**Build-and-paint motorised Mars rover kit**

**Who and why**
- For science lessons and home craft, age 8 and up. The child builds a small Mars rover, paints it and lets it drive.
- Our customer is a school-supplies wholesaler that relists kits every summer on price and returns. This is a cheap product, and cost outranks refinement.
- 50,000 kits a year.

**What it must do**
- Look like a Mars rover: camera mast, spread solar panels, flag.
- Drive straight ahead until switched off by hand, staying within 0.5 m of its line over 2 m. No remote control.
- 0.2 to 0.35 m/s on a table or smooth floor with fresh cells.
- 3 V from two AA cells (IEC R6), 0.6 W, 3 hours' running per set. Cells change without tools.
- Let children follow the electric circuit by eye.
- Include six colours and a brush.

**Size and handling**
- Built rover within 200 mm wide, 150 mm long and 130 mm high, and at most 160 g with cells.
- At least 4 mm free under the body.
- Every loose piece lies in a 200 x 150 mm box.
- Takes a 20 N hand press on the middle of the roof.
- Survives being picked up by the mast or a panel; allow three times its weight.

**Building it**
- One 90-minute lesson, with at most two simple hand tools. No soldering.

**Safety**
- Indoor use. To pass EN 71 and EN 62115 for the age group.

**Who makes it**
- A general toy and craft-kit maker: moulding, wood and card cutting, printing, small metalwork and packing, with trade suppliers for motors, electrical parts, fasteners and art materials.

**Design reasoning**

## What the brief comes down to

The rover is light, so driving loads are small. A child's hands set the strength.

- **Press:** 20 N on the roof. I let one axle take it all, 10 N per wheel.
- **Lift:** 3 x 0.16 kg x 9.81 = 4.7 N, hanging from the mast or a panel.
- **Drive:** with rolling drag at 5% of a 135 g rover's weight, 1.32 N x 0.05 x 18.5 mm = 1.2 N mm at the axle.
- **Skid:** I estimate the centre of mass 48 mm behind the mast plate. The front axle then carries 1.32 x 36/65 = 0.73 N. At a generous friction of 0.8 its wheels skid at about 11 N mm.

## A body that packs flat and takes poster paint

| Choice | Options | Result |
|---|---|---|
| Body | Moulded shell | Large tools, and poster paint holds poorly on smooth plastic |
| | **Slotted plywood** | Packs flat, takes paint, needs no outline tool |
| Joints | Glue | Drying time eats into the lesson |
| | **Tabs pressed into slots** | Holds at once and comes apart |
| Drive | Motor straight on the axle | 6,550 rpm on 37 mm wheels is 12.7 m/s |
| | Open gears between the walls | 48:1 takes about three pairs, with shafts for the child to align and teeth within reach |
| | **Closed 1:48 gearmotor** | One bought unit with its axle fitted |

All six wooden pieces come from 2.5 mm sheet. Two side walls, 90 x 40 mm, stand 26 mm apart. The mast plate closes the front, a rear plate the back, and the deck the top.

Tabs are 10 mm long and slots 9.8 mm, so they grip along their length. Slots are 2.7 mm wide, because sheet thickness varies and cannot be relied on for grip.

## Letting the gearmotor set the box

The TT gearmotor's case is 18.6 mm wide. A 3.7 mm flange nut on each side of it makes 3.7 + 18.6 + 3.7 = 26 mm, the width inside the box. Two M3 x 35 screws cross both walls and the case. The case is clamped between nuts, so it stays tight if the wood settles. Each flange bears on π/4 x (8² − 3.2²) = 42 mm² of wood.

The motor's strap ends 72.6 mm behind the mast plate. The rear axle passes behind it at 84 mm, which gives a 65 mm wheelbase.

| Front axle | Value |
|---|---|
| Needed to roll | 1.2 N mm |
| Wheels skid | about 11 N mm |
| Gearmotor, rated | 27 N mm |
| Gearmotor, stalled: 3.5 x 48 x 0.65 | 109 N mm |
| Wheel hub's grip, after the plastic relaxes | about 20 N mm, to be tested |

Against an obstacle the wheels skid before the motor stalls. Unloaded speed is 137 rpm x π x 37 mm = 0.265 m/s.

## Wheels that a child can press on

Each wheel is a hollow moulding, 37 mm across its ribbed band and 14.5 mm wide. The hub bore is 2.1 mm where it guides the 2 mm axle, and 1.9 mm over only the last 2 mm of grip. A longer tight bore would take more force than the estimated 50 to 90 N, which is already a lot for an eight-year-old. The bores are blind, so no axle end is exposed.

The rear axle turns in 2.3 mm holes in the walls. It can skew by 0.3 mm over 31 mm, which steers the rover on a radius of 65/0.0097 = 6.7 m, or 0.3 m off line after 2 m. The gearmotor's shaft, 5.4 mm in a 5.5 mm bore 20.2 mm long, can add 0.15 m, so 2.4 mm holes in the walls would already break the 0.5 m limit. The laser strays by 0.1 mm and can cut them that wide, so they must be drawn at 2.2 mm. Two loose spacers leave 1 mm of end play and keep the wheels off the body.

With 10 N on a wheel, 20 mm outside the wall, the rear axle sees 200 N mm / 0.785 mm³ = 255 MPa. Hard-drawn C45 wire carries that, as it yields only above about 500 MPa.

## Pieces and processes

| Piece | Count | Material | Process and what it asks |
|---|---|---|---|
| Side wall, mast plate, rear plate, deck, flag | 6 in all | Plywood | Laser: flat outlines, slots sized for the cut |
| Wheel | 4 | PP | Injection moulding: parts at the ribbed band, core forms the hollow back |
| Spacer | 2 | HDPE | Injection moulding: 0.6° draft |
| Lid | 1 | PP, clear | Injection moulding: 1° draft, a lifter in the core for each of the two hooks |
| Rear axle | 1 | Steel C45 | Cut from drawn wire, ends pointed, nickel plated |

Laser cutting 300,000 wooden pieces a year costs machine time, but an outline can change between price rounds without a new tool. The 200,000 wheels a year pay for a mould. The lid needs one too, for 50,000 a year; that is the price of covering the cells.

Bought: gearmotor with leads and front axle, cell holder with knife switch, screws and nuts, plug and socket, foam tape, lead clip, cells, six paint pots and brush.

## A circuit to follow by eye

The open cell holder lies on the deck with a knife switch at its rear. Lifting the blade visibly breaks the loop. The minus contact stays inside the holder's rear wall, so metal laid across the bare switch cannot short the cells.

Left open, the holder would let a child take the cells out, and loose metal could short them. A clear lid covers the cells and all contacts but the switch's. It stands on the deck, and a tongue on each side hooks 0.5 mm under the holder. Lifting the tongues' two lips frees it. The hooks have no play under the holder, so whether they still click home when its foam tape is squeezed thinner is to be tested. Its roof lies 0.5 mm above the cells. Under the 20 N press its middle, between the two cells, bends about 0.7 mm before the roof rests on them, a strain of 6 x 1.2 x 0.7/32.8² = 0.47%.

The leads drop through a 7 x 6 mm window in the deck, pass a clip and end in a keyed plug. Slack lets the deck be laid aside. No lead crosses a moving joint. Leads, plug and switch bear 2 A; the stalled motor draws 1.15 A.

Plain side walls would hide the leads and motor except during building or from below. Each wall therefore has a window between the wheels, 19 mm long and 29 mm high, with one corner left standing for the socket's tape. The wood over it spans 19 mm and is only 5.5 mm high at the middle. With the whole 20 N press on one wall it sees 20 x 19/4 = 95 N mm / 12.6 mm³ = 7.5 MPa, about half of what the mast's neck sees in a lift.

The flag stands 4.5 mm behind the switch lever. Its tail runs 15 mm down the rear plate, so it cannot lean into the lever's path.

## Order of building, and getting back in

1. Lock both screws to one wall with flange nuts. They now stand as studs.
2. Slide on the gearmotor, clamp it, and tape its socket to the wall.
3. Add the second wall and its nuts, then the mast and rear plates.
4. Pass the rear axle through, add its spacers, and press on all four wheels with the axle's far end on the table.
5. Tape the holder to the deck, pass its plug through the window, fit the clip, join the plug, then seat the deck and flag.
6. Fit the cells and press the lid down over them until both sides click.

For service, the flag and deck pull off. The holder's tape ends 1 mm short of the tabs, so it does not lock them.

## Check against the brief

| Target | Verdict |
|---|---|
| 200 x 150 x 130 mm | Met: 174 x 130.5 x 116 mm |
| 160 g | To be weighed; estimated at 135 to 145 g |
| 0.2 to 0.35 m/s | 0.265 m/s unloaded; to be tested on the floor |
| 3 V, 0.6 W | Met by the chosen gearmotor: rolling takes 3 V x 0.16 A = 0.48 W |
| 3 hours per set | To be tested; running light at 0.15 A takes 0.45 Ah |
| Within 0.5 m over 2 m | To be tested, once the rear axle's holes are drawn at 2.2 mm; play in the rear axle and the gearmotor's shaft can add up to 0.45 m, but 0.55 m if the present holes come out 0.1 mm too wide |
| 4 mm under the body | Met: 4.75 mm at the lower screw |
| Pieces in a 200 x 150 mm box | Met: the largest, the deck, is 174 x 114 mm |
| 20 N press | Rear axle holds by calculation, at 255 of about 500 MPa; whole rover to be tested |
| Lift at three times weight | To be tested: about 14 MPa in the mast's neck, 9 MPa in a rear panel's neck; the tabs hold by friction alone, and a lift by the mast pulls the upper front pair with 226 N mm / 33.5 mm = 6.7 N. If tab and slot both stray by 0.1 mm, no press is left, so the slots must be shortened |
| Look, six colours and brush | Met: camera mast, four panels and flag; six pots and a brush |
| Circuit followed by eye | Met: cells and switch are in plain view, and both leads and the motor show through the side walls' windows |
| Cells change without tools | Met: the lid opens by hand |
| 90 minutes, two hand tools, no soldering | Time to be tested with children; the rest met with a screwdriver and a spanner |
| EN 71, EN 62115 | To be tested, once there is a fuse |
| Low price | Not costed; pieces, moulds, bought units and packing must be priced before release |

Weak spots, all still open:
- There is no fuse, so protection against a stall or a short is missed. Wheels held or pressed down by hand load the motor until their hubs slip on the axle or it stalls, and it warms until they are released. A resettable fuse between the two cells must cut off a stalled motor or a short; its rating, the motor's heat below it and the speed it costs are to be tested.
- The lid opens by hand, so a child can still take the cells out. It remains the likeliest safety objection to the holder. If EN 62115 asks for a tool here, the lid needs a screw, and the buyer must be asked to give up the tool-free change.
- Some children will need help to press on the wheels. The 2 mm of tight bore must be shortened as far as the hub's grip allows, and the buyer asked whether an adult may help.
- A fall onto a panel can crack its neck, and dry tabs may loosen with repeated rebuilding. Necks that crack in drop tests must be widened, and the shorter slots tried over several rebuilds.

The fuse, the 2.2 mm axle holes and the shorter slots are not yet in the model below; no release until they are in and tested.

design.py (build123d, millimetres) builds the pieces and their assembly, and ends with product, the parts list, where each made piece names the folder of its shop programs. Its other words: bodies: what moves as one, the first standing still; joins: how the copies of a body hold; joints: a tree, each at 0 in the pose drawn; holds_by: the pair that keeps a setting, or hand, or load; stops: copies that meet at the end of a range; rolls: how it runs on the floor; cables: drawn only; order: each copy with the way it comes from, and how far; show: about six seconds of the product at work; along: threaded on before the wire is fixed; beside: lies by the product; yearly: how many are made in a year; spec: the ratings, loads, sizes and flows of such a product; drives: what moves each axis. Part 1 of 2:

FILE: design.py
"""Plywood Mars rover kit: slotted plywood body, bought TT gearmotor on the front axle, two AA cells, knife switch."""
from math import radians, tan

from build123d import *


# x runs across the rover, the mast is toward -y, and the back of the mast plate is y = 0.
ON_BASE = (Align.CENTER, Align.CENTER, Align.MIN)

# ---- Plywood body
PLY = 2.5
BOX_HALF = 13  # inner face of a side wall
WALL_X = BOX_HALF + PLY / 2
WALL_LENGTH = 90  # rear end
WALL_BOTTOM, WALL_TOP = 6.5, 46.5
DECK_TOP = WALL_TOP + PLY
TAB, TAB_LEAD_IN = 10, 0.4
TAB_PRESS = 0.2  # a slot is so much shorter than its tab: twice what the laser strays in this sheet
SLOT_WIDTH = PLY + 0.2  # the sheet's thickness varies, so a tab grips by its cut edges only
FRONT_TABS = (20, 40)  # heights
REAR_TABS = (16.5, 36.5)
TOP_TABS = (24, 73.5)  # behind the mast plate; their ends mark where the holder's four corners go
STUB_HOLE, NUB_HOLE, BOLT_HOLE = 7.5, 5, 3.2  # the TT gearmotor's pattern; its bolts locate it, and the other two holes only give room
BOLT_LOBE_R, BOLT_LOBE_BLEND = 5, 4  # wood round the lower bolt, behind the front wheel
REAR_AXLE_HOLE = 2.3
WALL_WINDOW = [(45, 12), (64, 12), (64, 33), (55, 33), (55, 41), (45, 41)]  # it shows both leads; the corner left standing carries the socket
WALL_WINDOW_CORNER = 2

PLATE_WIDTH, PLATE_BOTTOM, PLATE_CORNER = 40, 5.5, 5
SHOULDER_Z, SHOULDER_R = 75, 13
NECK_WIDTH = 16
HEAD_Z, HEAD_WIDTH, HEAD_HEIGHT, HEAD_BOW = 105.5, 67, 20.5, 5
EYE_D, EYE_PITCH = 10.5, 42

DECK_Y = 51  # middle of the octagon
DECK_WIDTH, DECK_CORNER = 74, 22
WING_ROOT, WING_CORNER = 43, 7
SIDE_WING = (44, 50, 30)  # length, width, neck
REAR_WING = (37, 45, 22)
REAR_WING_SPLAY = 30
LEAD_WINDOW, LEAD_WINDOW_Y = (7, 6), 81.5  # it passes the plug

FLAG_WIDTH, FLAG_HEIGHT, FLAG_TOP, POLE_WIDTH = 40.5, 24.5, 106, 7.5
FLAG_X, FLAG_Y = 4, WALL_LENGTH - PLY  # its foot stands against the rear plate, 4.5 behind the switch lever
FLAG_FOOT = (11.5, 3)  # shoulders for a tenon as wide as the pole
FLAG_TAIL, FLAG_TAIL_TIP = 15, 5  # the tenon runs on down the rear plate, so the flag can't lean toward the lever

# ---- Running gear
WHEEL_R, WHEEL_WIDTH, WHEEL_X = 18.5, 14.5, 29  # WHEEL_X: its inner edge
AXLE_Z = WHEEL_R
FRONT_Y, REAR_Y = 19, 84
WHEEL_TURN = -42
BAND_FROM, BAND_TO, BAND_R, RIBS = 5, 8, 18.15, 80  # ribbed band; the mould parts at its inner edge
LUGS, LUG_GAP, LUG_R, LUG_TOP, CARCASS_R = 20, 2.7, 18.1, 13.7, 17.1
BLOCKS, BLOCK_GAP, BLOCK_FLOOR_R = 10, 5.6, 17.75
SIDEWALL_Z, RIM_R = 13.2, 12.75
SPOKES, SPOKE_WIDTH, WINDOW_INNER_R, WINDOW_OUTER_R = 6, 2.2, 5.2, 10.9
STUD_HOLE, STUD_CIRCLE_R = 1.3, 3.7
CAP_GROOVE = (1.5, 2.1, 0.3)  # inner radius, outer radius, depth
HOLLOW_R, HOLLOW_TOP = 16.2, 12
HUB_R, HUB_START = 2.5, 1
AXLE_D, AXLE_POINT = 2, 0.3
AXLE_LENGTH = 2 * (WHEEL_X + HOLLOW_TOP)  # it bottoms in both hubs
TIGHT_BORE, GUIDE_BORE, LEAD_IN = 1.9, 2.1, 0.3
HUB_GRIP = 2  # the tight length of a hub: a hand presses it home with 50 to 90 N
KNURL_LENGTH, KNURL_GROOVES, KNURL_DEPTH = 4, 10, 0.1  # on the drive axle's ends; the hubs sink into the grooves
SPACER_D, SPACER_BORE, SPACER_PLAY = 5, 2.4, 0.5  # loose on the rear axle, between wall and hub
SPACER_LENGTH = WHEEL_X + HUB_START - BOX_HALF - PLY - SPACER_PLAY
DRAFT, SLIGHT_DRAFT = 1, 0.6  # the slight one on the spacer
SLOPE = tan(radians(SLIGHT_DRAFT))

# ---- TT gearmotor, to its catalogue sizes, measured from the output shaft
SHAFT_D, SHAFT_LENGTH, SHAFT_FLATS, FLAT_LENGTH, SHAFT_BORE = 5.4, 36.6, 3.7, 7, 5.5
BOLT_Y, BOLT_PITCH, BOLT_BORE = 20.6, 17.5, 3.1
BOLTS = [(BOLT_Y, side * BOLT_PITCH / 2) for side in (-1, 1)]
NUB_Y, NUB_D, NUB_HEIGHT = 11.3, 4, 2
CASE_FRONT, CASE_REAR, CASE_HEIGHT, CASE_WIDTH, CASE_CORNER = -11.2, 25.8, 22.4, 18.6, 4
BEARING_BOSS_D, BEARING_BOSS_HEIGHT, CASE_SEAM = 7.2, 0.8, 0.2
NOSE, NOSE_THICK, NOSE_HOLE = 5, 2.6, 2.8  # the unit's third fixing, unused here
CRADLE_LENGTH, CRADLE_FLATS = 11.7, 17  # the end of the case that holds the motor
HOOK, HOOK_Y = (2, 3, 1.6), 33
STRAP_WIDTH, STRAP_THICK, STRAP_FROM = 6, 0.8, 30
MOTOR_D, MOTOR_FLATS, MOTOR_LENGTH, MOTOR_CAP, MOTOR_REAR_BOSS = 20, 15, 25, 5, (10, 2)  # size 130
TAG_AT, TAG_PITCH, TAG_TIP = 22.5, 9, 11

# ---- Its two M3 bolts. A flange nut on each side of the case fills the gap to the wall and bears on the wood
BOLT_D, BOLT_LENGTH = 3, 35
NUT_FLATS, NUT_HEIGHT = 5.5, 2.4
FLANGE_D, FLANGE_THICK, FLANGE_NUT_HEIGHT = 8, 0.7, 3.7

# ---- Cell holder with knife switch, for two IEC R6 cells
TAPE = 1
HOLDER_TAPE, TAPE_PAD = (24, 44), (8, 8)
HOLDER_LENGTH, HOLDER_WIDTH, HOLDER_HEIGHT, HOLDER_WALL, HOLDER_CORNER = 58, 32, 14, 1.5, 4
HOLDER_Y, HOLDER_Z = 48.5, DECK_TOP + TAPE
HOLDER_SIDE, HOLDER_EAR, EAR_LENGTH, EAR_PITCH, EAR_LIP = 10.5, 13.2, 13, 27, 13.9
CELL_D, CELL_LENGTH, CELL_BAY, CELL_X, CELL_Z = 14.3, 50.3, 14.6, 7.4, 8.5
CELL_RIM, CELL_DISC_D, CELL_GROOVE = 1.3, 9.5, 0.4  # the rolled rim of the jacket, and the end disc inside it
EYELET_D, EYELET_HEAD, STUD_HEIGHT, STRIP = 2.4, 5, 1, 0.3
HOLDER_END = HOLDER_LENGTH / 2
HOLDER_INSIDE = HOLDER_END - HOLDER_WALL
SPRING_D, SPRING_BORE = 7.5, 6.3
SPRING_LENGTH = 2 * HOLDER_INSIDE - STUD_HEIGHT - CELL_LENGTH - STRIP
LUG_DROP = 5.5  # solder lugs hang so far below their rivets
MINUS_STUB, LEAD_HOLE = 0.7, 1.2  # the minus contact stays inside the rear wall; only its lead comes out
PIVOT_X, PIVOT_D, BLADE_OFF = 13, 1.6, 3
BLADE_WIDTH, BLADE_THICK = 3, 0.5
SLEEVE_D, SLEEVE_FROM, SLEEVE_TO = 5, 9, 27
SWITCH_OPEN, SWITCH_SWING = 26, 196

# ---- Clear lid over the cells. It stands on the deck round the holder and ends short of the switch lever
LID_WALL, LID_GAP, LID_ROOM = 1.2, 0.4, 0.5  # LID_ROOM: over the cells
LID_FRONT, LID_REAR = -HOLDER_END - 0.9, HOLDER_END - 0.2  # inner face in front of the bridge's eyelets, outer edge at the rear
TONGUE_WIDTH, TONGUE_LENGTH, TONGUE_SLIT = 10, 10, 0.8  # the slits end below the top of the holder's sides
LID_HOOK = HOLDER_WIDTH / 2 - 0.5  # the hooks' tips, under the holder
LID_LIP, LID_LIP_Z = 4, 2

# ---- Wiring inside the box
LEAD_D = 1
PLUG, PLUG_DEPTH, SOCKET = (5.8, 4.4, 7), 4.5, (7.6, 6, 9)  # two poles at 2 mm pitch
SOCKET_Y, SOCKET_Z = 56, 38.5
CLIP, CLIP_WALL, CLIP_AT = 10, 1, (7, 46)

# ---- Paints and brush, lying beside the rover
POTS, POT_PITCH, STRIP_AT, STRIP_ANGLE = 6, 29.5, (-52.5, -12), -52
POT_D, POT_HEIGHT, POT_WALL, LID_D, LID_HEIGHT = 17.5, 16, 0.7, 20.5, 4.5
LID_SEAM, TAB_LIP = 0.3, 0.6  # the groove round each lid, and the ridge on its thumb tab
LINK_WIDTH, LINK_TOP = 4.5, 12
PAINTS = {"Black": "#20222e", "White": "#f2f0f0", "Green": "#17808a", "Blue": "#2f2fa8", "Yellow": "#e0f020", "Red": "#d8402e"}
BRUSH_END, BRUSH_HEADING, BRUSH_RISE = (-121, -64, 1.2), 18, 8.6
HANDLE_LENGTH, FERRULE_LENGTH, BRISTLE_LENGTH = 115, 27, 12
HANDLE_END_R, HANDLE_R, HANDLE_BELLY, FERRULE_R = 1.2, 2.6, 92, 2.2
CRIMP_AT, CRIMP_R = 4.5, 0.4  # the ring that holds the ferrule on the handle


# ---- Plywood pieces, each flat on z = 0

def tab_outline():
    """A tab along +x, one sheet long, with a lead-in at its tip."""
    with BuildSketch() as tab:
        Rectangle(PLY, TAB, align=(Align.MIN, Align.CENTER))
        chamfer(tab.vertices().group_by(Axis.X)[-1], TAB_LEAD_IN)
    return tab.sketch


def slot_places(places):
    return [(side * WALL_X, place) for side in (-1, 1) for place in places]


def make_side_wall():
    tab = tab_outline()
    with BuildPart() as wall:
        with BuildSketch() as outline:
            with Locations((0, WALL_BOTTOM)):
                Rectangle(WALL_LENGTH, WALL_TOP - WALL_BOTTOM, align=Align.MIN)
            with Locations((FRONT_Y + BOLT_Y, AXLE_Z - BOLT_PITCH / 2)):
                Circle(BOLT_LOBE_R)
            fillet(outline.vertices().filter_by_position(Axis.X, FRONT_Y, REAR_Y), BOLT_LOBE_BLEND)
            with Locations([(0, z) for z in FRONT_TABS]):
                add(tab, rotation=180)
            with Locations([(WALL_LENGTH, z) for z in REAR_TABS]):
                add(tab)
            with Locations([(y, WALL_TOP) for y in TOP_TABS]):
                add(tab, rotation=90)
        extrude(amount=PLY)
        with Locations((FRONT_Y, AXLE_Z)):
            Hole(STUB_HOLE / 2)
            with Locations((NUB_Y, 0)):
                Hole(NUB_HOLE / 2)
            with Locations(BOLTS):
                Hole(BOLT_HOLE / 2)
        with Locations((REAR_Y, AXLE_Z)):
            Hole(REAR_AXLE_HOLE / 2)
        with BuildSketch() as window:
            Polygon(*WALL_WINDOW, align=None)
            fillet(window.vertices(), WALL_WINDOW_CORNER)
        extrude(amount=PLY, mode=Mode.SUBTRACT)
    return wall.part


def make_mast_plate():
    with BuildPart() as plate:
        with BuildSketch() as outline:
            with Locations((0, PLATE_BOTTOM)):
                Rectangle(PLATE_WIDTH, SHOULDER_Z - PLATE_BOTTOM, align=(Align.CENTER, Align.MIN))
            fillet(outline.vertices().group_by(Axis.Y)[-1], SHOULDER_R)
            fillet(outline.vertices().group_by(Axis.Y)[0], PLATE_CORNER)
            with Locations((0, HEAD_Z)):
                Rectangle(NECK_WIDTH, HEAD_Z - SHOULDER_Z + SHOULDER_R, align=(Align.CENTER, Align.MAX))
            corner, top, bottom = HEAD_WIDTH / 2 - HEAD_BOW, HEAD_Z + HEAD_HEIGHT / 2, HEAD_Z - HEAD_HEIGHT / 2
            with BuildLine():
                for side in (-1, 1):
                    ThreePointArc((side * corner, bottom), (side * HEAD_WIDTH / 2, HEAD_Z), (side * corner, top))
                for z in (bottom, top):
                    Line((-corner, z), (corner, z))
            make_face()
            with Locations((-EYE_PITCH / 2, HEAD_Z), (EYE_PITCH / 2, HEAD_Z)):
                Circle(EYE_D / 2, mode=Mode.SUBTRACT)
            with Locations(slot_places(FRONT_TABS)):
                Rectangle(SLOT_WIDTH, TAB - TAB_PRESS, mode=Mode.SUBTRACT)
        extrude(amount=PLY)
    return plate.part


def make_rear_plate():
    with BuildPart() as plate:
        with BuildSketch():
            with Locations((0, (WALL_BOTTOM + WALL_TOP) / 2)):
                RectangleRounded(PLATE_WIDTH, WALL_TOP - WALL_BOTTOM, PLATE_CORNER)
            with Locations(slot_places(REAR_TABS)):
                Rectangle(SLOT_WIDTH, TAB - TAB_PRESS, mode=Mode.SUBTRACT)
        extrude(amount=PLY)
    return plate.part


def wing_outline(length, width, neck):
    """A wing along +x from the middle of the deck: a neck, then a panel with cut corners."""
    with BuildSketch() as wing:
        with Locations((WING_ROOT + length / 2, 0)):
            Rectangle(length, width)
        chamfer(wing.vertices(), WING_CORNER)
        Rectangle(WING_ROOT, neck, align=(Align.MIN, Align.CENTER))
    return wing.sketch


def make_deck():
    side_wing, rear_wing = wing_outline(*SIDE_WING), wing_outline(*REAR_WING)
    with BuildPart() as deck:
        with BuildSketch() as outline:
            with Locations((0, DECK_Y)):
                Rectangle(DECK_WIDTH, DECK_WIDTH)
            chamfer(outline.vertices(), DECK_CORNER)
            with Locations((0, DECK_Y)):
                # The tail roofs the rear plate and backs the flag's slot
                Rectangle(2 * (BOX_HALF + PLY), WALL_LENGTH + PLY - DECK_Y, align=(Align.CENTER, Align.MIN))
                for side in (-1, 1):
                    add(side_wing, rotation=90 + side * 90)
                    add(rear_wing, rotation=90 + side * REAR_WING_SPLAY)
            with Locations(slot_places(TOP_TABS)):
                Rectangle(SLOT_WIDTH, TAB - TAB_PRESS, mode=Mode.SUBTRACT)
            with Locations((FLAG_X, FLAG_Y + PLY / 2)):
                Rectangle(POLE_WIDTH - TAB_PRESS, SLOT_WIDTH, mode=Mode.SUBTRACT)
            with Locations((0, LEAD_WINDOW_Y)):
                RectangleRounded(*LEAD_WINDOW, 0.5, mode=Mode.SUBTRACT)
        extrude(amount=PLY)
    return deck.part


def make_flag():
    with BuildPart() as flag:
        with BuildSketch():
            with Locations((-POLE_WIDTH / 2, FLAG_TOP)):
                Rectangle(POLE_WIDTH, FLAG_TOP - WALL_TOP, align=(Align.MIN, Align.MAX))
                Rectangle(FLAG_WIDTH, FLAG_HEIGHT, align=(Align.MIN, Align.MAX))
            with Locations((0, DECK_TOP)):
                Rectangle(*FLAG_FOOT, align=(Align.CENTER, Align.MIN))
            with Locations((0, WALL_TOP)):
                Polygon((POLE_WIDTH / 2, 0), (-POLE_WIDTH / 2, 0), (-FLAG_TAIL_TIP / 2, -FLAG_TAIL), (FLAG_TAIL_TIP / 2, -FLAG_TAIL), align=None)
        extrude(amount=PLY)
    return flag.part


# ---- Wheels and axles

def make_wheel():
    """One hollow moulding, axis z, inner edge at z = 0."""
    with BuildPart() as wheel:
        # Tread: lugs round the outer shoulder, low blocks on the inner side
        with BuildSketch(Plane.XZ) as tread:
            Polygon((0, 0), (LUG_R - 0.1, 0), (LUG_R, BAND_FROM), (LUG_R, BAND_TO), (LUG_R - 0.15, LUG_TOP),
                    (RIM_R + 1.7, LUG_TOP), (RIM_R + 1.2, SIDEWALL_Z - 1), (0, SIDEWALL_Z - 1), align=None)
            fillet(tread.vertices().group_by(Axis.Y)[-1].sort_by(Axis.X)[-1], 1.8)
        revolve(axis=Axis.Z)
        with BuildSketch(Plane.XY.offset(BAND_TO)):
            with PolarLocations(RIM_R + 4, LUGS):
                Rectangle(8, LUG_GAP)
        extrude(amount=WHEEL_WIDTH - BAND_TO, taper=-DRAFT, mode=Mode.SUBTRACT)
        with BuildSketch(Plane.XY.offset(BAND_FROM)):
            with PolarLocations(WHEEL_R - 0.5, BLOCKS):
                Rectangle(3, BLOCK_GAP)
        extrude(amount=-BAND_FROM, taper=-DRAFT, mode=Mode.SUBTRACT)
        # Carcass, band and rim
        with BuildSketch(Plane.XZ) as carcass:
            Polygon((0, 0), (BLOCK_FLOOR_R - 0.1, 0), (BLOCK_FLOOR_R, BAND_FROM), (BAND_R, BAND_FROM), (BAND_R, BAND_TO),
                    (CARCASS_R, BAND_TO), (CARCASS_R - 0.1, SIDEWALL_Z), (RIM_R + 0.2, SIDEWALL_Z), (RIM_R, WHEEL_WIDTH),
                    (0, WHEEL_WIDTH), align=None)
            fillet(carcass.vertices().group_by(Axis.Y)[-2].sort_by(Axis.X)[-1], 2.6)
        revolve(axis=Axis.Z)
        with BuildSketch(Plane.XY.offset(BAND_FROM)):
            with PolarLocations(WHEEL_R, RIBS):
                Polygon((-0.5, -0.55), (0, -0.25), (0, 0.25), (-0.5, 0.55), align=None)
        extrude(amount=BAND_TO - BAND_FROM)
        # Hollow back, round the hub
        with BuildSketch(Plane.XZ) as hollow:
            Polygon((0, 0), (HOLLOW_R, 0), (HOLLOW_R - 0.6, HOLLOW_TOP), (HUB_R + 0.2, HOLLOW_TOP), (HUB_R, HUB_START),
                    (0, HUB_START), align=None)
            fillet(hollow.vertices().group_by(Axis.Y)[-1].sort_by(Axis.X)[-1], 1.8)
            fillet(hollow.vertices().group_by(Axis.Y)[-1].sort_by(Axis.X)[0], 0.6)
        revolve(axis=Axis.Z, mode=Mode.SUBTRACT)
        with BuildSketch(Plane.XZ):
            r, guide, seat = TIGHT_BORE / 2, GUIDE_BORE / 2, HOLLOW_TOP - AXLE_POINT - HUB_GRIP
            Polygon((0, HUB_START), (guide + LEAD_IN, HUB_START), (guide + 0.04, HUB_START + LEAD_IN), (guide, seat - LEAD_IN), (r, seat),
                    (r, HOLLOW_TOP), (0, HOLLOW_TOP), align=None)
        revolve(axis=Axis.Z, mode=Mode.SUBTRACT)
        # Face: windows between the spokes, stud holes, and the groove round the hub cap
        with BuildSketch(Plane.XY.offset(HOLLOW_TOP)) as windows:
            Circle(WINDOW_OUTER_R)
            Circle(WINDOW_INNER_R, mode=Mode.SUBTRACT)
            with PolarLocations(RIM_R / 2, SPOKES, start_angle=180 / SPOKES):
                Rectangle(RIM_R, SPOKE_WIDTH, mode=Mode.SUBTRACT)
            fillet(windows.vertices(), 0.7)
        extrude(amount=WHEEL_WIDTH - HOLLOW_TOP, mode=Mode.SUBTRACT)
        with Locations((0, 0, WHEEL_WIDTH)):
            with PolarLocations(STUD_CIRCLE_R, SPOKES):
                Hole(STUD_HOLE / 2, 1.2)
        with BuildSketch(Plane.XY.offset(WHEEL_WIDTH)):
            Circle(CAP_GROOVE[1])
            Circle(CAP_GROOVE[0], mode=Mode.SUBTRACT)
        extrude(amount=-CAP_GROOVE[2], mode=Mode.SUBTRACT)
    return wheel.part


def make_axle():  # the rear one, plain wire
    with BuildPart() as axle:
        Cylinder(AXLE_D / 2, AXLE_LENGTH)
        chamfer(axle.edges().filter_by(GeomType.CIRCLE), AXLE_POINT)
    return axle.part


def make_spacer():
    with BuildPart() as spacer:
        with BuildSketch():
            Circle(SPACER_D / 2)
        extrude(amount=-SPACER_LENGTH, taper=SLIGHT_DRAFT)
        with BuildSketch(Plane.XZ):
            r, mouth_r = SPACER_BORE / 2, SPACER_BORE / 2 + SPACER_LENGTH * SLOPE
            Polygon((0, -SPACER_LENGTH), (r, -SPACER_LENGTH), (mouth_r, -LEAD_IN), (mouth_r + LEAD_IN, 0), (0, 0), align=None)
        revolve(axis=Axis.Z, mode=Mode.SUBTRACT)
    return spacer.part


# ---- Bought: TT gearmotor with its axle. Output shaft on the z axis, local x to the rear of the rover

def flatted_round(diameter, flats):
    """A circle with two flats across x."""
    with BuildSketch() as section:
        Circle(diameter / 2)
        Rectangle(flats, diameter + 1, mode=Mode.INTERSECT)
    return section.sketch


def make_gear_case():
    """Both halves of the closed case, with the gears in it."""
    cradle, can = flatted_round(CASE_HEIGHT - 2 * CASE_SEAM, CRADLE_FLATS), flatted_round(MOTOR_D, MOTOR_FLATS)
    with BuildPart() as case:
        with BuildSketch() as outline:
            with Locations((CASE_FRONT, 0)):
                Rectangle(CASE_REAR - CASE_FRONT, CASE_HEIGHT, align=(Align.MIN, Align.CENTER))
            fillet(outline.vertices().group_by(Axis.X)[0], CASE_CORNER)
        extrude(amount=CASE_WIDTH / 2, both=True)
        with BuildSketch():
            add(outline.sketch)
            add(offset(outline.sketch, -CASE_SEAM, mode=Mode.PRIVATE), mode=Mode.SUBTRACT)
            with Locations((CASE_REAR, 0)):
                Rectangle(2 * CASE_SEAM, CASE_HEIGHT - 2 * CASE_SEAM, mode=Mode.SUBTRACT)
        extrude(amount=CASE_SEAM / 2, both=True, mode=Mode.SUBTRACT)
        with Locations((CASE_FRONT + CASE_SEAM, 0)):
            Box(NOSE + CASE_SEAM, NOSE, NOSE_THICK, align=(Align.MAX, Align.CENTER, Align.CENTER))
        with Locations((CASE_FRONT - NOSE / 2, 0)):
            Hole(NOSE_HOLE / 2)
        with BuildSketch(Plane.YZ.offset(CASE_REAR)):
            add(cradle, rotation=90)
            add(can, rotation=90, mode=Mode.SUBTRACT)
        extrude(amount=CRADLE_LENGTH)
        with Locations([(HOOK_Y, 0, side * (CRADLE_FLATS + HOOK[2]) / 2) for side in (-1, 1)]):
            Box(*HOOK)
        Cylinder(BEARING_BOSS_D / 2, CASE_WIDTH + 2 * BEARING_BOSS_HEIGHT)
        with Locations((NUB_Y, 0, CASE_WIDTH / 2)):
            Cylinder(NUB_D / 2, NUB_HEIGHT, align=ON_BASE)
        Hole(SHAFT_BORE / 2)
        for face in (Plane.XY, Plane.XY.reverse()):
            with Locations(face.offset(CASE_WIDTH / 2)), Locations(BOLTS):
                CounterSinkHole(BOLT_BORE / 2, BOLT_BORE / 2 + LEAD_IN, CASE_WIDTH / 2, 90)
    return case.part


def make_output_shaft():
    """Only its flatted ends stand out of the walls."""
    flatted = flatted_round(SHAFT_D, SHAFT_FLATS)
    with BuildPart() as shaft:
        extrude(flatted, SHAFT_LENGTH / 2, both=True)
        Cylinder(SHAFT_D / 2, SHAFT_LENGTH - 2 * FLAT_LENGTH)
        ends = shaft.edges().group_by(Axis.Z)
        chamfer(ends[0] + ends[-1], LEAD_IN)
        Hole(AXLE_D / 2)
    return shaft.part


def make_drive_axle():
    """The gearmotor comes with it fixed in the output shaft."""
    plain = make_axle()
    with BuildPart() as axle:
        add(plain)
        for side in (-1, 1):
            with BuildSketch(Plane.XY.offset(side * AXLE_LENGTH / 2)):
                with PolarLocations(AXLE_D / 2, KNURL_GROOVES):
                    RegularPolygon(KNURL_DEPTH, 4)
            extrude(amount=-side * KNURL_LENGTH, mode=Mode.SUBTRACT)
    return axle.part


def make_motor_strap():
    """It hooks on both sides of the case and holds the motor in."""
    back = CASE_REAR + MOTOR_LENGTH + MOTOR_REAR_BOSS[1]
    with BuildPart() as strap:
        with BuildSketch(Plane.XZ) as section:
            with Locations((STRAP_FROM, 0)):
                Rectangle(back + STRAP_THICK - STRAP_FROM, CRADLE_FLATS + 2 * STRAP_THICK, align=(Align.MIN, Align.CENTER))
                Rectangle(back - STRAP_FROM, CRADLE_FLATS, align=(Align.MIN, Align.CENTER), mode=Mode.SUBTRACT)
            fillet(section.vertices().group_by(Axis.X)[-2], 2)
            fillet(section.vertices().group_by(Axis.X)[-1], 2 + STRAP_THICK)
        extrude(amount=STRAP_WIDTH / 2, both=True)
        with Locations((HOOK_Y, 0)):
            Box(HOOK[0], HOOK[1], CASE_HEIGHT, mode=Mode.SUBTRACT)
    return strap.part


def make_motor():
    """The 130 motor's can, with its front face at z = 0."""
    can = flatted_round(MOTOR_D, MOTOR_FLATS)
    with BuildPart() as motor:
        extrude(can, MOTOR_LENGTH - MOTOR_CAP, dir=(0, 0, -1))
        fillet(motor.edges().group_by(Axis.Z)[-1], 0.6)
    return motor.part


def make_motor_cap():
    """The nylon end cap that carries the brushes and the rear bearing."""
    can = flatted_round(MOTOR_D, MOTOR_FLATS)
    with BuildPart() as cap:
        with BuildSketch(Plane.XY.offset(-MOTOR_LENGTH)):
            add(can)
        extrude(amount=MOTOR_CAP)
        with BuildSketch(Plane.XY.offset(-MOTOR_LENGTH)):
            Circle(MOTOR_REAR_BOSS[0] / 2)
        extrude(amount=-MOTOR_REAR_BOSS[1])
    return cap.part


def make_motor_tag():
    """A brush's solder tag, standing on the end cap's flat at +x."""
    with BuildPart() as tag:
        with Locations((TAG_TIP, 0, -TAG_AT)):
            Box(TAG_TIP - MOTOR_FLATS / 2, 1.6, 0.4, align=(Align.MAX, Align.CENTER, Align.CENTER))
    return tag.part


# ---- Bought: fasteners, cells, wiring

def make_bolt():  # DIN 967 M3; its collared head lies on the far wall
    r, collar_r, collar, head_r, head = BOLT_D / 2, 3.75, 0.7, 2.8, 2.35
    with BuildPart() as bolt:
        with BuildSketch(Plane.XZ) as section:
            Polygon((0, -BOLT_LENGTH), (r - 0.35, -BOLT_LENGTH), (r, 0.35 - BOLT_LENGTH), (r, 0), (collar_r, 0), (collar_r, collar),
                    (head_r, collar), (head_r, head), (0, head), align=None)
            fillet(section.vertices().group_by(Axis.Y)[-1].sort_by(Axis.X)[-1], 1.3)
        revolve(axis=Axis.Z)
        with Locations((0, 0, head)):
            for turn in (0, 90):
                Box(head_r, 0.6, 3, rotation=(0, 0, turn), mode=Mode.SUBTRACT)
    return bolt.part


def hex_nut(height):
    with BuildPart() as nut:
        Cylinder(3.2, height, align=ON_BASE)
        chamfer(nut.edges().filter_by(GeomType.CIRCLE), 0.4)
        with BuildSketch():
            RegularPolygon(NUT_FLATS / 2, 6, major_radius=False)
        extrude(amount=height, mode=Mode.INTERSECT)
        Hole(BOLT_D / 2)
    return nut.part


def make_nut():  # ISO 4032 M3
    return hex_nut(NUT_HEIGHT)


def make_flange_nut():  # M3, flange on z = 0
    hexagon = hex_nut(FLANGE_NUT_HEIGHT)
    with BuildPart() as nut:
        add(hexagon)
        Cylinder(FLANGE_D / 2, FLANGE_THICK, align=ON_BASE)
        Hole(BOLT_D / 2)
    return nut.part


def make_cell():  # IEC R6, plus end up
    shoulder = CELL_LENGTH - 1.2
    with BuildPart() as cell:
        Cylinder(CELL_D / 2, shoulder, align=ON_BASE)
        chamfer(cell.edges().filter_by(GeomType.CIRCLE), 0.45)
        for z in (0, shoulder - CELL_GROOVE):
            with BuildSketch(Plane.XY.offset(z)):
                Circle(CELL_D / 2 - CELL_RIM)
                Circle(CELL_DISC_D / 2, mode=Mode.SUBTRACT)
            extrude(amount=CELL_GROOVE, mode=Mode.SUBTRACT)
        Cylinder(2.55, CELL_LENGTH, align=ON_BASE)
    return cell.part


def tape_pad(size):
    with BuildPart() as pad:
        Box(*size, TAPE, align=ON_BASE)
    return pad.part


def make_holder_tape():
    return tape_pad(HOLDER_TAPE)


def make_tape_pad():
    return tape_pad(TAPE_PAD)


def make_lead_clip():
    """A self-adhesive base and a finger that grips both leads, which run along y."""
    with BuildPart() as clip:
        Box(CLIP, CLIP, CLIP_WALL, align=ON_BASE)
        Box(CLIP - 2 * CLIP_WALL, CLIP / 2, 2 * CLIP_WALL + LEAD_D, align=ON_BASE)
        with Locations((CLIP / 2 - 2 * CLIP_WALL, 0, CLIP_WALL)):
            Box(CLIP, CLIP, LEAD_D, align=(Align.MAX, Align.CENTER, Align.MIN), mode=Mode.SUBTRACT)
    return clip.part


def make_socket():
    """Two-pole socket, mouth toward +z, with a keyway in one long side."""
    with BuildPart() as socket:
        Box(*SOCKET, align=ON_BASE)
        with Locations((0, 0, SOCKET[2] - PLUG_DEPTH)):
            Box(PLUG[0], PLUG[1], PLUG_DEPTH, align=ON_BASE, mode=Mode.SUBTRACT)
            with Locations((0, SOCKET[1] / 2)):
                Box(1.6, SOCKET[1] - PLUG[1], PLUG_DEPTH, align=ON_BASE, mode=Mode.SUBTRACT)
    return socket.part


def make_plug():
    with BuildPart() as plug:
        Box(*PLUG, align=ON_BASE)
        chamfer(plug.edges().group_by(Axis.Z)[0], LEAD_IN)
        with Locations((0, PLUG[1] / 2, 1)):
            Box(1.5, 0.8, PLUG[2] - 1, align=ON_BASE)
    return plug.part


# ---- Bought: cell holder. Its parts share one origin, the middle of its underside.

def across(y):
    """A plane across the holder at y, seen from the front."""
    return Plane.XZ.offset(-y)


def make_holder():
    with BuildPart() as holder:
        with BuildSketch(Plane.XZ) as end_wall:
            Rectangle(HOLDER_WIDTH, HOLDER_HEIGHT, align=(Align.CENTER, Align.MIN))
            fillet(end_wall.vertices().group_by(Axis.Y)[-1], HOLDER_CORNER)
        extrude(amount=HOLDER_END, both=True)
        with BuildSketch(Plane.XZ):
            with Locations((0, HOLDER_SIDE - 0.5)):
                Rectangle(HOLDER_WIDTH, HOLDER_HEIGHT, align=(Align.CENTER, Align.MIN))
            with Locations((0, CELL_Z - 2)):
                Rectangle(2 * CELL_X, HOLDER_HEIGHT, align=(Align.CENTER, Align.MIN))
        extrude(amount=HOLDER_INSIDE, both=True, mode=Mode.SUBTRACT)
        # Ears that close over the cells
        for y in (-EAR_PITCH / 2, EAR_PITCH / 2):
            with BuildSketch(across(y)) as ears:
                with Locations((0, CELL_Z)):
                    Rectangle(HOLDER_WIDTH, HOLDER_EAR - CELL_Z, align=(Align.CENTER, Align.MIN))
                fillet(ears.vertices().group_by(Axis.Y)[-1], 2)
                Rectangle(2 * EAR_LIP, 3 * HOLDER_HEIGHT, mode=Mode.SUBTRACT)
            extrude(amount=EAR_LENGTH / 2, both=True)
        with BuildSketch(Plane.XZ):
            with Locations([(side * CELL_X, CELL_Z + (CELL_BAY - CELL_D) / 2) for side in (-1, 1)]):
                Circle(CELL_BAY / 2)
        extrude(amount=HOLDER_INSIDE, both=True, mode=Mode.SUBTRACT)
        # Eyelet holes: through the front wall, and blind in the rear wall
        with BuildSketch(across(HOLDER_INSIDE + MINUS_STUB)):
            with Locations((-CELL_X, CELL_Z), (CELL_X, CELL_Z)):
                Circle(EYELET_D / 2)
        extrude(amount=HOLDER_LENGTH, mode=Mode.SUBTRACT)
        # Through the rear wall go only the plus stud, the switch's pivot and the black lead
        with BuildSketch(across(HOLDER_END)):
            for x, z, diameter in ((CELL_X, CELL_Z, EYELET_D), (PIVOT_X, CELL_Z, PIVOT_D), (-CELL_X, CELL_Z - LUG_DROP, LEAD_HOLE)):
                with Locations((x, z)):
                    Circle(diameter / 2)
        extrude(amount=HOLDER_WALL, mode=Mode.SUBTRACT)
    return holder.part


def rod_along_y(x, diameter, start, end):
    """A round length of rivet at the cells' height."""
    with BuildPart() as rod:
        with BuildSketch(across(max(start, end))):
            with Locations((x, CELL_Z)):
                Circle(diameter / 2)
        extrude(amount=abs(end - start))
    return rod.part


def solder_lug(x, back):
    with BuildPart() as lug:
        with BuildSketch(across(back)):
            with Locations((x, CELL_Z - LUG_DROP / 2)):
                SlotCenterToCenter(LUG_DROP, 3, rotation=90)
        extrude(amount=STRIP)
    return lug.part


def make_holder_bridge():
    """Joins the left cell's plus to the right cell's spring; its two eyelets are split to stars outside the front wall."""
    with BuildPart() as bridge:
        with BuildSketch(across(STRIP - HOLDER_INSIDE)):
            with Locations((0, CELL_Z)):
                SlotCenterToCenter(2 * CELL_X, 3)
            with Locations((-CELL_X, CELL_Z), (CELL_X, CELL_Z)):
                Circle(SPRING_D / 2)
        extrude(amount=STRIP)
        add(rod_along_y(-CELL_X, EYELET_HEAD, -HOLDER_INSIDE, STUD_HEIGHT - HOLDER_INSIDE))
        add(rod_along_y(CELL_X, SPRING_BORE, -HOLDER_INSIDE, STUD_HEIGHT - HOLDER_INSIDE))
        for x in (-CELL_X, CELL_X):
            add(rod_along_y(x, EYELET_D, -HOLDER_END, -HOLDER_INSIDE))
        with BuildSketch(across(-HOLDER_END)):
            with Locations((-CELL_X, CELL_Z), (CELL_X, CELL_Z)):
                Circle(EYELET_D / 2 + 0.1)
                with PolarLocations(EYELET_HEAD / 2 - 0.9, 6, start_angle=30):
                    SlotOverall(1.8, 1.1)
                Circle(0.7, mode=Mode.SUBTRACT)
        extrude(amount=0.4)
    return bridge.part


def make_minus_tag():
    """It lies inside the rear wall, so that nothing laid across the bare switch can short the cells."""
    with BuildPart() as tag:
        add(rod_along_y(-CELL_X, SPRING_D, HOLDER_INSIDE - STRIP, HOLDER_INSIDE))
        add(rod_along_y(-CELL_X, SPRING_BORE, HOLDER_INSIDE - STUD_HEIGHT, HOLDER_INSIDE))
        add(rod_along_y(-CELL_X, EYELET_D, HOLDER_INSIDE, HOLDER_INSIDE + MINUS_STUB))
        add(solder_lug(-CELL_X, HOLDER_INSIDE))
    return tag.part


def make_switch_clip():
    """The right cell's plus stud, with the jaws of the knife switch riveted to it."""
    blade_y = HOLDER_END + BLADE_OFF
    with BuildPart() as clip:
        add(rod_along_y(CELL_X, EYELET_HEAD, HOLDER_INSIDE - STUD_HEIGHT, HOLDER_INSIDE))
        add(rod_along_y(CELL_X, EYELET_D, HOLDER_INSIDE, HOLDER_END))
        add(rod_along_y(CELL_X, 3, HOLDER_END, blade_y - BLADE_THICK / 2 - STRIP))
        with Locations((CELL_X - 0.7, blade_y, CELL_Z)):
            top = (Align.CENTER, Align.CENTER, Align.MAX)
            Box(2.6, BLADE_THICK + 2 * STRIP, BLADE_WIDTH / 2 + STRIP, align=top)
            Box(2.6, BLADE_THICK, BLADE_WIDTH / 2, align=top, mode=Mode.SUBTRACT)
    return clip.part


def make_switch_post():
    """Shouldered pivot rivet with the red lead's lug on the outside of the rear wall."""
    blade_y = HOLDER_END + BLADE_OFF
    with BuildPart() as post:
        add(rod_along_y(PIVOT_X, PIVOT_D, HOLDER_INSIDE, blade_y + 1))
        add(rod_along_y(PIVOT_X, 3, HOLDER_INSIDE - STRIP, HOLDER_INSIDE))
        add(rod_along_y(PIVOT_X, 3, HOLDER_END, blade_y - BLADE_THICK / 2))
        add(rod_along_y(PIVOT_X, 3, blade_y + BLADE_THICK / 2, blade_y + 1))
        add(solder_lug(PIVOT_X, HOLDER_END + STRIP))
    return post.part


def make_holder_spring():
    """A contact coil, 9 long when free, as the cell squeezes it. Its eyelet is crimped over the end turn."""
    with BuildPart() as spring:
        Cylinder(SPRING_D / 2, SPRING_LENGTH, align=ON_BASE)
        Hole(SPRING_BORE / 2)
    return spring.part


def blade_outline():
    with BuildSketch(Plane.XZ) as blade:
        with Locations(((3 - SLEEVE_TO) / 2, 0)):
            SlotCenterToCenter(SLEEVE_TO - 3, BLADE_WIDTH)
    return blade.sketch


def make_switch_blade():
    """Pivot on the y axis; it points to -x when shut."""
    outline = blade_outline()
    with BuildPart() as blade:
        extrude(outline, BLADE_THICK / 2, both=True)
        Cylinder(PIVOT_D / 2, BLADE_THICK, rotation=(90, 0, 0), mode=Mode.SUBTRACT)
    return blade.part


def make_switch_sleeve():
    outline = blade_outline()
    with BuildPart() as sleeve:
        with Locations((-(SLEEVE_FROM + SLEEVE_TO) / 2, 0)):
            Cylinder(SLEEVE_D / 2, SLEEVE_TO - SLEEVE_FROM, rotation=(0, 90, 0))
        fillet(sleeve.edges().filter_by(GeomType.CIRCLE), 1)
        extrude(outline, BLADE_THICK / 2, both=True, mode=Mode.SUBTRACT)
    return sleeve.part


# ---- Lid, with the same origin as the cell holder

def make_lid():
    """A hood with a tongue on each side, which hooks under the holder and has a lip to lift it by."""
    inside, top = HOLDER_WIDTH / 2 + LID_GAP, CELL_Z + CELL_D / 2 + LID_ROOM
    from_front = (Align.CENTER, Align.MIN)
    with BuildPart() as lid:
        with BuildSketch(Plane.XY.offset(-TAPE)):
            with Locations((0, LID_FRONT - LID_WALL)):
                Rectangle(2 * (inside + LID_WALL), LID_REAR - LID_FRONT + LID_WALL, align=from_front)
        extrude(amount=TAPE + top + LID_WALL, taper=DRAFT)
        with BuildSketch(Plane.XY.offset(-TAPE)):
            with Locations((0, LID_FRONT)):
                Rectangle(2 * inside, LID_REAR - LID_WALL - LID_FRONT, align=from_front)
        extrude(amount=TAPE + top, taper=DRAFT, mode=Mode.SUBTRACT)
        # The rear wall only closes the gap over the holder's own
        with BuildSketch(across(HOLDER_END)) as end_wall:
            Rectangle(HOLDER_WIDTH + LID_GAP / 2, 2 * (HOLDER_HEIGHT + LID_GAP))
            fillet(end_wall.vertices().group_by(Axis.Y)[-1], HOLDER_CORNER)
        extrude(amount=2 * LID_WALL, mode=Mode.SUBTRACT)
        with Locations([(0, side * (TONGUE_WIDTH + TONGUE_SLIT) / 2, -TAPE) for side in (-1, 1)]):
            Box(2 * HOLDER_WIDTH, TONGUE_SLIT, TONGUE_LENGTH, align=ON_BASE, mode=Mode.SUBTRACT)
        for side in (-1, 1):
            with BuildSketch(Plane((0, 0, 0), x_dir=(side, 0, 0), z_dir=(0, -side, 0))):
                Polygon((LID_HOOK, -0.3), (inside + 0.1, -TAPE), (inside + 0.1, 0), (LID_HOOK, 0), align=None)
                with Locations((inside + LID_WALL / 2, LID_LIP_Z)):
                    Rectangle(LID_LIP, LID_WALL, align=Align.MIN)
            extrude(amount=TONGUE_WIDTH / 2, both=True)
    return lid.part


# ---- Bought: paints and brush

POT_PLACES = [((k - (POTS - 1) / 2) * POT_PITCH, 0) for k in range(POTS)]


def make_paint():
    with BuildPart() as paint:
        with Locations((0, 0, POT_WALL)):
            Cylinder(POT_D / 2 - POT_WALL - 0.02, POT_HEIGHT - 2 * POT_WALL - 0.3, align=ON_BASE)
    return paint.part


def make_paint_strip():
    """Six linked pots along x with their lids shut: thumb tabs toward -y, hinges toward +y."""
    r, lid_r, lid_z = POT_D / 2, LID_D / 2, POT_HEIGHT - LID_HEIGHT
    seam_z = lid_z + 1.4
    with BuildPart() as pot:
        with BuildSketch(Plane.XZ):
            Polygon((0, 0), (r - 0.4, 0), (r, 0.4), (r, lid_z), (lid_r + 0.3, lid_z), (lid_r + 0.3, lid_z + 1), (lid_r, lid_z + 1),
                    (lid_r, seam_z - LID_SEAM), (lid_r - LID_SEAM, seam_z), (lid_r, seam_z + LID_SEAM),
                    (lid_r, POT_HEIGHT - 1.5), (lid_r - 0.5, POT_HEIGHT - 1.5), (lid_r - 0.5, POT_HEIGHT), (0, POT_HEIGHT), align=None)
        revolve(axis=Axis.Z)
        with BuildSketch(Plane.XY.offset(lid_z)) as tab:
            with Locations((0, -lid_r - 1.5)):
                Trapezoid(8.5, 5.5, 80, rotation=180)
        extrude(amount=1)
        with BuildSketch(Plane.XY.offset(lid_z + 1)):  # the lip on the tab's tip
            add(tab.sketch_local)
            Rectangle(LID_D, LID_D + 6.5, mode=Mode.SUBTRACT)
        extrude(amount=TAB_LIP)
        with Locations((0, lid_r, lid_z)):
            Box(6, 2.5, LID_HEIGHT - 1.5, align=ON_BASE)
        with Locations((0, -lid_r, seam_z)):  # the lid's seam over the tab
            Box(6, 6, 0.2, mode=Mode.SUBTRACT)
    with BuildPart() as strip:
        with Locations((0, 0, LINK_TOP - 1)):
            Box((POTS - 1) * POT_PITCH, LINK_WIDTH, 1, align=ON_BASE)
        with Locations(POT_PLACES):
            add(pot.part)
            with Locations((0, 0, POT_WALL)):
                Cylinder(r - POT_WALL, POT_HEIGHT - 2 * POT_WALL, align=ON_BASE, mode=Mode.SUBTRACT)
    return strip.part


def make_brush_handle():
    """The brush's parts share one origin, the end of the handle; the bristles point to +z."""
    with BuildPart() as handle:
        with BuildSketch(Plane.XZ):
            with BuildLine():
                Spline((HANDLE_END_R, 0), (HANDLE_R, HANDLE_BELLY), (FERRULE_R + 0.2, HANDLE_LENGTH))
                Polyline((FERRULE_R + 0.2, HANDLE_LENGTH), (0, HANDLE_LENGTH), (0, 0), (HANDLE_END_R, 0))
            make_face()
        revolve(axis=Axis.Z)
    return handle.part


def make_brush_ferrule():
    with BuildPart() as ferrule:
        for along, radii in ((0, (FERRULE_R, FERRULE_R)), (FERRULE_LENGTH / 2, (1.8, 1.9)), (FERRULE_LENGTH, (1, 2.6))):
            with BuildSketch(Plane.XY.offset(HANDLE_LENGTH + along)):
                Ellipse(*radii)
        loft(ruled=True)
        with Locations((0, 0, HANDLE_LENGTH + CRIMP_AT)):
            Torus(FERRULE_R, CRIMP_R, mode=Mode.SUBTRACT)
    return ferrule.part


def make_brush_bristles():
    with BuildPart() as bristles:
        for along, radii in ((0, (0.9, 2.5)), (BRISTLE_LENGTH / 2, (1, 2.9)), (BRISTLE_LENGTH, (0.3, 2.4))):
            with BuildSketch(Plane.XY.offset(HANDLE_LENGTH + FERRULE_LENGTH + along)):
                Ellipse(*radii)
        loft()
    return bristles.part


# ---- Places

def rightward(x, y=FRONT_Y, z=AXLE_Z):
    """Local z along +x, local x to the rear; on the front axle unless y and z are given."""
    return Location(Plane((x, y, z), x_dir=(0, 1, 0), z_dir=(1, 0, 0)))


def leftward(x, y=FRONT_Y, z=AXLE_Z):
    return Location(Plane((x, y, z), x_dir=(0, 1, 0), z_dir=(-1, 0, 0)))


def upright(back, x=0):
    """A plate that stands across the rover with its back at this y."""
    return Location((x, back, 0), (90, 0, 0))


def under_deck(place):
    """Local z downward, local y to the front."""
    return Location((*place, WALL_TOP), (180, 0, 0))


def forward(y, x=0, z=AXLE_Z):
    return Location((x, y, z), (90, 0, 0))

MOTOR_FACE = FRONT_Y + CASE_REAR
HOLDER_AT = Location((0, HOLDER_Y, HOLDER_Z))
CELL_AXIS_Z = HOLDER_Z + CELL_Z
PIVOT = (PIVOT_X, HOLDER_Y + HOLDER_END + BLADE_OFF, CELL_AXIS_Z)
SOCKET_X = BOX_HALF - TAPE - SOCKET[1] / 2

if __name__ == "__main__":
    wall, wheel, spacer = make_side_wall(), make_wheel(), make_spacer()
    bolt, nut, flange_nut = make_bolt(), make_nut(), make_flange_nut()
    cell, spring, paint, tag = make_cell(), make_holder_spring(), make_paint(), make_motor_tag()
    outside = BOX_HALF + PLY
    lever = Location(PIVOT, (0, SWITCH_OPEN, 0))
    connector = Location(Plane((SOCKET_X, SOCKET_Y, SOCKET_Z), x_dir=(0, 0, -1), z_dir=(0, 1, 0)))
    strip = Location(STRIP_AT, STRIP_ANGLE)
    pots = [strip * Location(place) for place in POT_PLACES]
    brush = Location(BRUSH_END, (0, 0, BRUSH_HEADING)) * Rot(0, 90 - BRUSH_RISE, 0)
    assembly = Compound(children=[
        rightward(-outside, 0, 0) * wall,  # Side wall-1
        rightward(BOX_HALF, 0, 0) * wall,  # Side wall-2
        upright(0) * make_mast_plate(),  # Mast plate-1
        upright(WALL_LENGTH + PLY) * make_rear_plate(),  # Rear plate-1
        Location((0, 0, WALL_TOP)) * make_deck(),  # Deck-1
        upright(FLAG_Y + PLY, FLAG_X) * make_flag(),  # Flag-1
        rightward(0, REAR_Y) * make_axle(),  # Axle-1
        *[place * Rot(0, 0, WHEEL_TURN) * wheel for y in (FRONT_Y, REAR_Y) for place in (leftward(-WHEEL_X, y), rightward(WHEEL_X, y))],  # Wheel
        rightward(-outside - SPACER_PLAY, REAR_Y) * spacer,  # Spacer-1
        leftward(outside + SPACER_PLAY, REAR_Y) * spacer,  # Spacer-2
        rightward(0) * make_gear_case(),  # Gear case-1
        rightward(0) * make_output_shaft(),  # Output shaft-1
        rightward(0) * make_drive_axle(),  # Drive axle-1
        rightward(0) * make_motor_strap(),  # Motor strap-1
        forward(MOTOR_FACE) * make_motor(),  # Motor-1
        forward(MOTOR_FACE) * make_motor_cap(),  # Motor cap-1
        *[forward(MOTOR_FACE, 0, AXLE_Z + side * TAG_PITCH / 2) * tag for side in (-1, 1)],  # Motor tag
        *[rightward(outside, FRONT_Y + y, AXLE_Z + z) * bolt for y, z in BOLTS],  # Bolt
        *[facing(x, FRONT_Y + y, AXLE_Z + z) * flange_nut for facing, x in ((leftward, BOX_HALF), (rightward, -BOX_HALF)) for y, z in BOLTS],  # Flange nut
        *[leftward(-outside, FRONT_Y + y, AXLE_Z + z) * nut for y, z in BOLTS],  # Nut
        Location((0, HOLDER_Y, DECK_TOP)) * make_holder_tape(),  # Holder tape-1
        HOLDER_AT * make_holder(),  # Holder-1
        HOLDER_AT * make_holder_bridge(),  # Holder bridge-1
        HOLDER_AT * make_minus_tag(),  # Minus tag-1
        HOLDER_AT * make_switch_clip(),  # Switch clip-1
        HOLDER_AT * make_switch_post(),  # Switch post-1
        forward(HOLDER_Y + HOLDER_INSIDE - STRIP, -CELL_X, CELL_AXIS_Z) * spring,  # Holder spring-1
        forward(HOLDER_Y - HOLDER_INSIDE + STRIP + SPRING_LENGTH, CELL_X, CELL_AXIS_Z) * spring,  # Holder spring-2
        lever * make_switch_blade(),  # Switch blade-1
        lever * make_switch_sleeve(),  # Switch sleeve-1
        forward(HOLDER_Y - HOLDER_INSIDE + STUD_HEIGHT + CELL_LENGTH, -CELL_X, CELL_AXIS_Z) * cell,  # Cell-1
        Location((CELL_X, HOLDER_Y + HOLDER_INSIDE - STUD_HEIGHT - CELL_LENGTH, CELL_AXIS_Z), (-90, 0, 0)) * cell,  # Cell-2
        HOLDER_AT * make_lid(),  # Lid-1
        leftward(BOX_HALF, SOCKET_Y + SOCKET[2] / 2, SOCKET_Z) * make_tape_pad(),  # Tape pad-1
        under_deck(CLIP_AT) * make_lead_clip(),  # Lead clip-1
        connector * make_socket(),  # Socket-1
        connector * Pos(0, 0, SOCKET[2] - PLUG_DEPTH) * make_plug(),  # Plug-1
        strip * make_paint_strip(),  # Paint strip-1
        pots[0] * paint,  # Black paint-1
        pots[1] * paint,  # White paint-1
        pots[2] * paint,  # Green paint-1
        pots[3] * paint,  # Blue paint-1
        pots[4] * paint,  # Yellow paint-1
        pots[5] * paint,  # Red paint-1
        brush * make_brush_handle(),  # Brush handle-1
        brush * make_brush_ferrule(),  # Brush ferrule-1
        brush * make_brush_bristles(),  # Brush bristles-1
    ])


def made(name, material, finish):
    return {name: {"folder": name.lower().replace(" ", "_"), "material": material, "finish": finish}}


def part_of(unit, name, material, finish, grams):
    return {name: {"bought": unit, "material": material, "finish": finish, "grams": grams}}


def m3(name, male, length):
    return {"bought": name, "material": "steel", "finish": "zinc steel",
            "threads": [{"male": male, "d": BOLT_D, "pitch": 0.5, "from": [0, 0, 0], "to": [0, 0, length]}]}


def shaft(name, y):
    return {"name": name, "type": "hinge", "on": "chassis", "moves": name, "at": [0, y, AXLE_Z], "axis": [1, 0, 0]}


def lead(colour, *points):
    return {"d": LEAD_D, "finish": f"{colour} plastic", "through": [["chassis", list(at), list(way)] for at, way in points]}


def slack(side):
    """Down the deck's window, through the clip, round a loop above the gearmotor that lets the deck be laid aside, and into the plug."""
    x, z = CLIP_AT[0] + side, SOCKET_Z + side
    return [((side, LEAD_WINDOW_Y, WALL_TOP + 1), DOWN), ((side, LEAD_WINDOW_Y - 5, WALL_TOP - 3), FRONT),
            ((x, CLIP_AT[1] + CLIP / 2, CLIP_Z), FRONT), ((x, CLIP_AT[1] - CLIP / 2, CLIP_Z), FRONT), ((0, 30, z + 3), LEFT),
            ((-8, 40, z), REAR), ((-8, 69, z), REAR), ((0, 78, z), RIGHT), ((SOCKET_X, PLUG_BACK, z), FRONT)]


MOTOR_UNIT = "TT DC gear motor 1:48, 3 V 0.6 W, 137 rpm, 1.15 A stalled, with leads and a knurled 2 x 82 steel through-axle"
HOLDER_UNIT = "2 x AA cell holder 58 x 32 x 14 with knife switch and leads, 3 V 2 A"
PLUG_UNIT = "two-pole keyed wire-to-wire connector, 2 mm pitch, 2 A"
PAINT_UNIT = "strip of six 3 ml pots of poster paint"
BRUSH_UNIT = "flat paint brush no. 2"
MOTOR_PARTS = ["Gear case-1", "Output shaft-1", "Drive axle-1", "Motor-1", "Motor cap-1", "Motor tag-1", "Motor tag-2", "Motor strap-1"]
HOLDER_PARTS = ["Holder-1", "Holder bridge-1", "Minus tag-1", "Switch clip-1", "Switch post-1", "Holder spring-1", "Holder spring-2",
                "Switch blade-1", "Switch sleeve-1"]
PAINT_PARTS = ["Paint strip-1", *[f"{colour} paint-1" for colour in PAINTS]]
BRUSH_PARTS = ["Brush handle-1", "Brush ferrule-1", "Brush bristles-1"]
WALLS = ["Side wall-1", "Side wall-2"]

RATIO, MOTOR_RPM, MOTOR_STALL, GEAR_EFFICIENCY = 48, 6550, 0.0035, 0.65
AXLE_STALL = MOTOR_STALL * RATIO * GEAR_EFFICIENCY

HOLDER_BACK, LUG_Z = HOLDER_Y + HOLDER_END, CELL_AXIS_Z - LUG_DROP
PLUG_BACK = SOCKET_Y + SOCKET[2] - PLUG_DEPTH + PLUG[2]
TAG_X, TAG_Y = TAG_TIP - 0.5, MOTOR_FACE + TAG_AT - 0.2
CLIP_Z = WALL_TOP - CLIP_WALL - LEAD_D / 2
LEFT, RIGHT, FRONT, REAR, UP, DOWN = (-1, 0, 0), (1, 0, 0), (0, -1, 0), (0, 1, 0), (0, 0, 1), (0, 0, -1)

product = {
    "name": "Plywood Mars rover kit",
    "yearly": 50000,
    "pieces": {
        **made("Side wall", "plywood", "maple"),
        **made("Mast plate", "plywood", "maple"),
        **made("Rear plate", "plywood", "maple"),
        **made("Deck", "plywood", "maple"),
        **made("Flag", "plywood", "#d8482a paint"),  # the child paints it
        **made("Axle", "steel C45", "nickel"),  # hard-drawn wire
        **made("Wheel", "PP", "black plastic"),
        **made("Spacer", "HDPE", "light grey plastic"),
        **made("Lid", "PP", "clear"),
        "Bolt": m3(f"DIN 967 pan head screw with collar M3x{BOLT_LENGTH}", True, -BOLT_LENGTH),
        "Flange nut": m3("serrated flange nut M3, flange 8, 3.7 high", False, FLANGE_NUT_HEIGHT),
        "Nut": {"bought": "ISO4032 M3"},
        "Cell": {"bought": "CELL AA", "finish": "#dc4c2c paint", "grams": 15},  # zinc-carbon
        # The gearmotor weighs 30 g, and its axle 2 g
        **part_of(MOTOR_UNIT, "Gear case", "ABS", "#f0c020 plastic", 10.5),
        **part_of(MOTOR_UNIT, "Output shaft", "acetal (POM)", "white plastic", 1),
        **part_of(MOTOR_UNIT, "Drive axle", "steel", "nickel", 2),
        **part_of(MOTOR_UNIT, "Motor", "steel", "zinc steel", 16.7),
        **part_of(MOTOR_UNIT, "Motor cap", "PA6", "black plastic", 1.3),
        **part_of(MOTOR_UNIT, "Motor tag", "brass", "brass", 0.02),
        **part_of(MOTOR_UNIT, "Motor strap", "PVC", "clear", 0.4),
        **part_of(HOLDER_UNIT, "Holder", "ABS", "black plastic", 6),
        **part_of(HOLDER_UNIT, "Holder bridge", "brass", "nickel", 0.6),
        **part_of(HOLDER_UNIT, "Minus tag", "brass", "nickel", 0.2),
        **part_of(HOLDER_UNIT, "Switch clip", "brass", "nickel", 0.4),
        **part_of(HOLDER_UNIT, "Switch post", "brass", "nickel", 0.3),
        **part_of(HOLDER_UNIT, "Holder spring", "spring steel", "nickel", 0.2),
        **part_of(HOLDER_UNIT, "Switch blade", "steel", "nickel", 0.3),
        **part_of(HOLDER_UNIT, "Switch sleeve", "PVC", "dark grey plastic", 0.4),
        **part_of(PLUG_UNIT, "Socket", "PA6", "white plastic", 0.3),
        **part_of(PLUG_UNIT, "Plug", "PA6", "white plastic", 0.2),
        **part_of("double-sided foam tape 24 x 44 x 1", "Holder tape", "foam", "white plastic", 0.1),
        **part_of("double-sided foam tape 8 x 8 x 1", "Tape pad", "foam", "white plastic", 0.01),
        **part_of("self-adhesive lead clip 10 x 10", "Lead clip", "PA6", "white plastic", 0.2),
        **part_of(PAINT_UNIT, "Paint strip", "PP", "clear", 7),
        **{f"{colour} paint": {"bought": PAINT_UNIT, "material": "paint", "finish": f"{shade} paint", "grams": 3.2} for colour, shade in PAINTS.items()},
        **part_of(BRUSH_UNIT, "Brush handle", "PS", "#2432c8 plastic", 1.6),
        **part_of(BRUSH_UNIT, "Brush ferrule", "aluminium", "chrome", 0.3),
        **part_of(BRUSH_UNIT, "Brush bristles", "PA6", "black plastic", 0.1),
    },
    "bodies": {
        "chassis": ["Side wall-1"],
        "front axle": ["Drive axle-1", "Output shaft-1", "Wheel-1", "Wheel-2"],
        "rear axle": ["Axle-1", "Spacer-1", "Spacer-2", "Wheel-3", "Wheel-4"],
        "switch": ["Switch blade-1", "Switch sleeve-1"],
    },
    "joins": [
        *[[plate, wall, "press"] for plate in ("Mast plate-1", "Rear plate-1", "Deck-1") for wall in WALLS],
        ["Flag-1", "Deck-1", "press"],
        *[[copy, "Drive axle-1", "press"] for copy in ("Wheel-1", "Wheel-2")],
        *[[copy, "Axle-1", "press"] for copy in ("Wheel-3", "Wheel-4")],
        ["Holder tape-1", "Deck-1", "glue"], ["Holder-1", "Holder tape-1", "glue"],
        ["Tape pad-1", "Side wall-2", "glue"], ["Socket-1", "Tape pad-1", "glue"],
        ["Lead clip-1", "Deck-1", "glue"],
        ["Holder spring-1", "Minus tag-1", "crimp"], ["Holder spring-2", "Holder bridge-1", "crimp"],
        ["Cell-1", "Holder-1", "snap"], ["Cell-2", "Holder-1", "snap"],
        ["Lid-1", "Holder-1", "snap"],
    ],
    "joints": [
        shaft("front axle", FRONT_Y), shaft("rear axle", REAR_Y),
        {"name": "switch", "type": "hinge", "on": "chassis", "moves": "switch", "at": list(PIVOT), "axis": [0, 1, 0],
         "range": [-SWITCH_OPEN, SWITCH_SWING - SWITCH_OPEN], "holds_by": ["Switch blade-1", "Switch post-1"]},
    ],
    "stops": [{"joint": "switch", "at": -SWITCH_OPEN, "between": ["Switch blade-1", "Switch clip-1"]},
              {"joint": "switch", "at": SWITCH_SWING - SWITCH_OPEN, "between": ["Switch sleeve-1", "Deck-1"]}],
    # The wheels skid at 0.011 N m, and a hand on a wheel turns the motor back through the gears.
    # Rated at 3 V on the motor's tags; behind the cells' own resistance it stalls at 0.08 to 0.1 N m
    "drives": [{"joint": "front axle", "by": ["Gear case-1", "Output shaft-1"], "rated": round(AXLE_STALL / 4, 3), "peak": round(AXLE_STALL, 2),
                "speed": round(6 * MOTOR_RPM / RATIO)}],
    "rolls": {"along": list(FRONT), "driven_by": "front axle",
              "wheels": [["front axle", "Wheel-1"], ["front axle", "Wheel-2"], ["rear axle", "Wheel-3"], ["rear axle", "Wheel-4"]]},
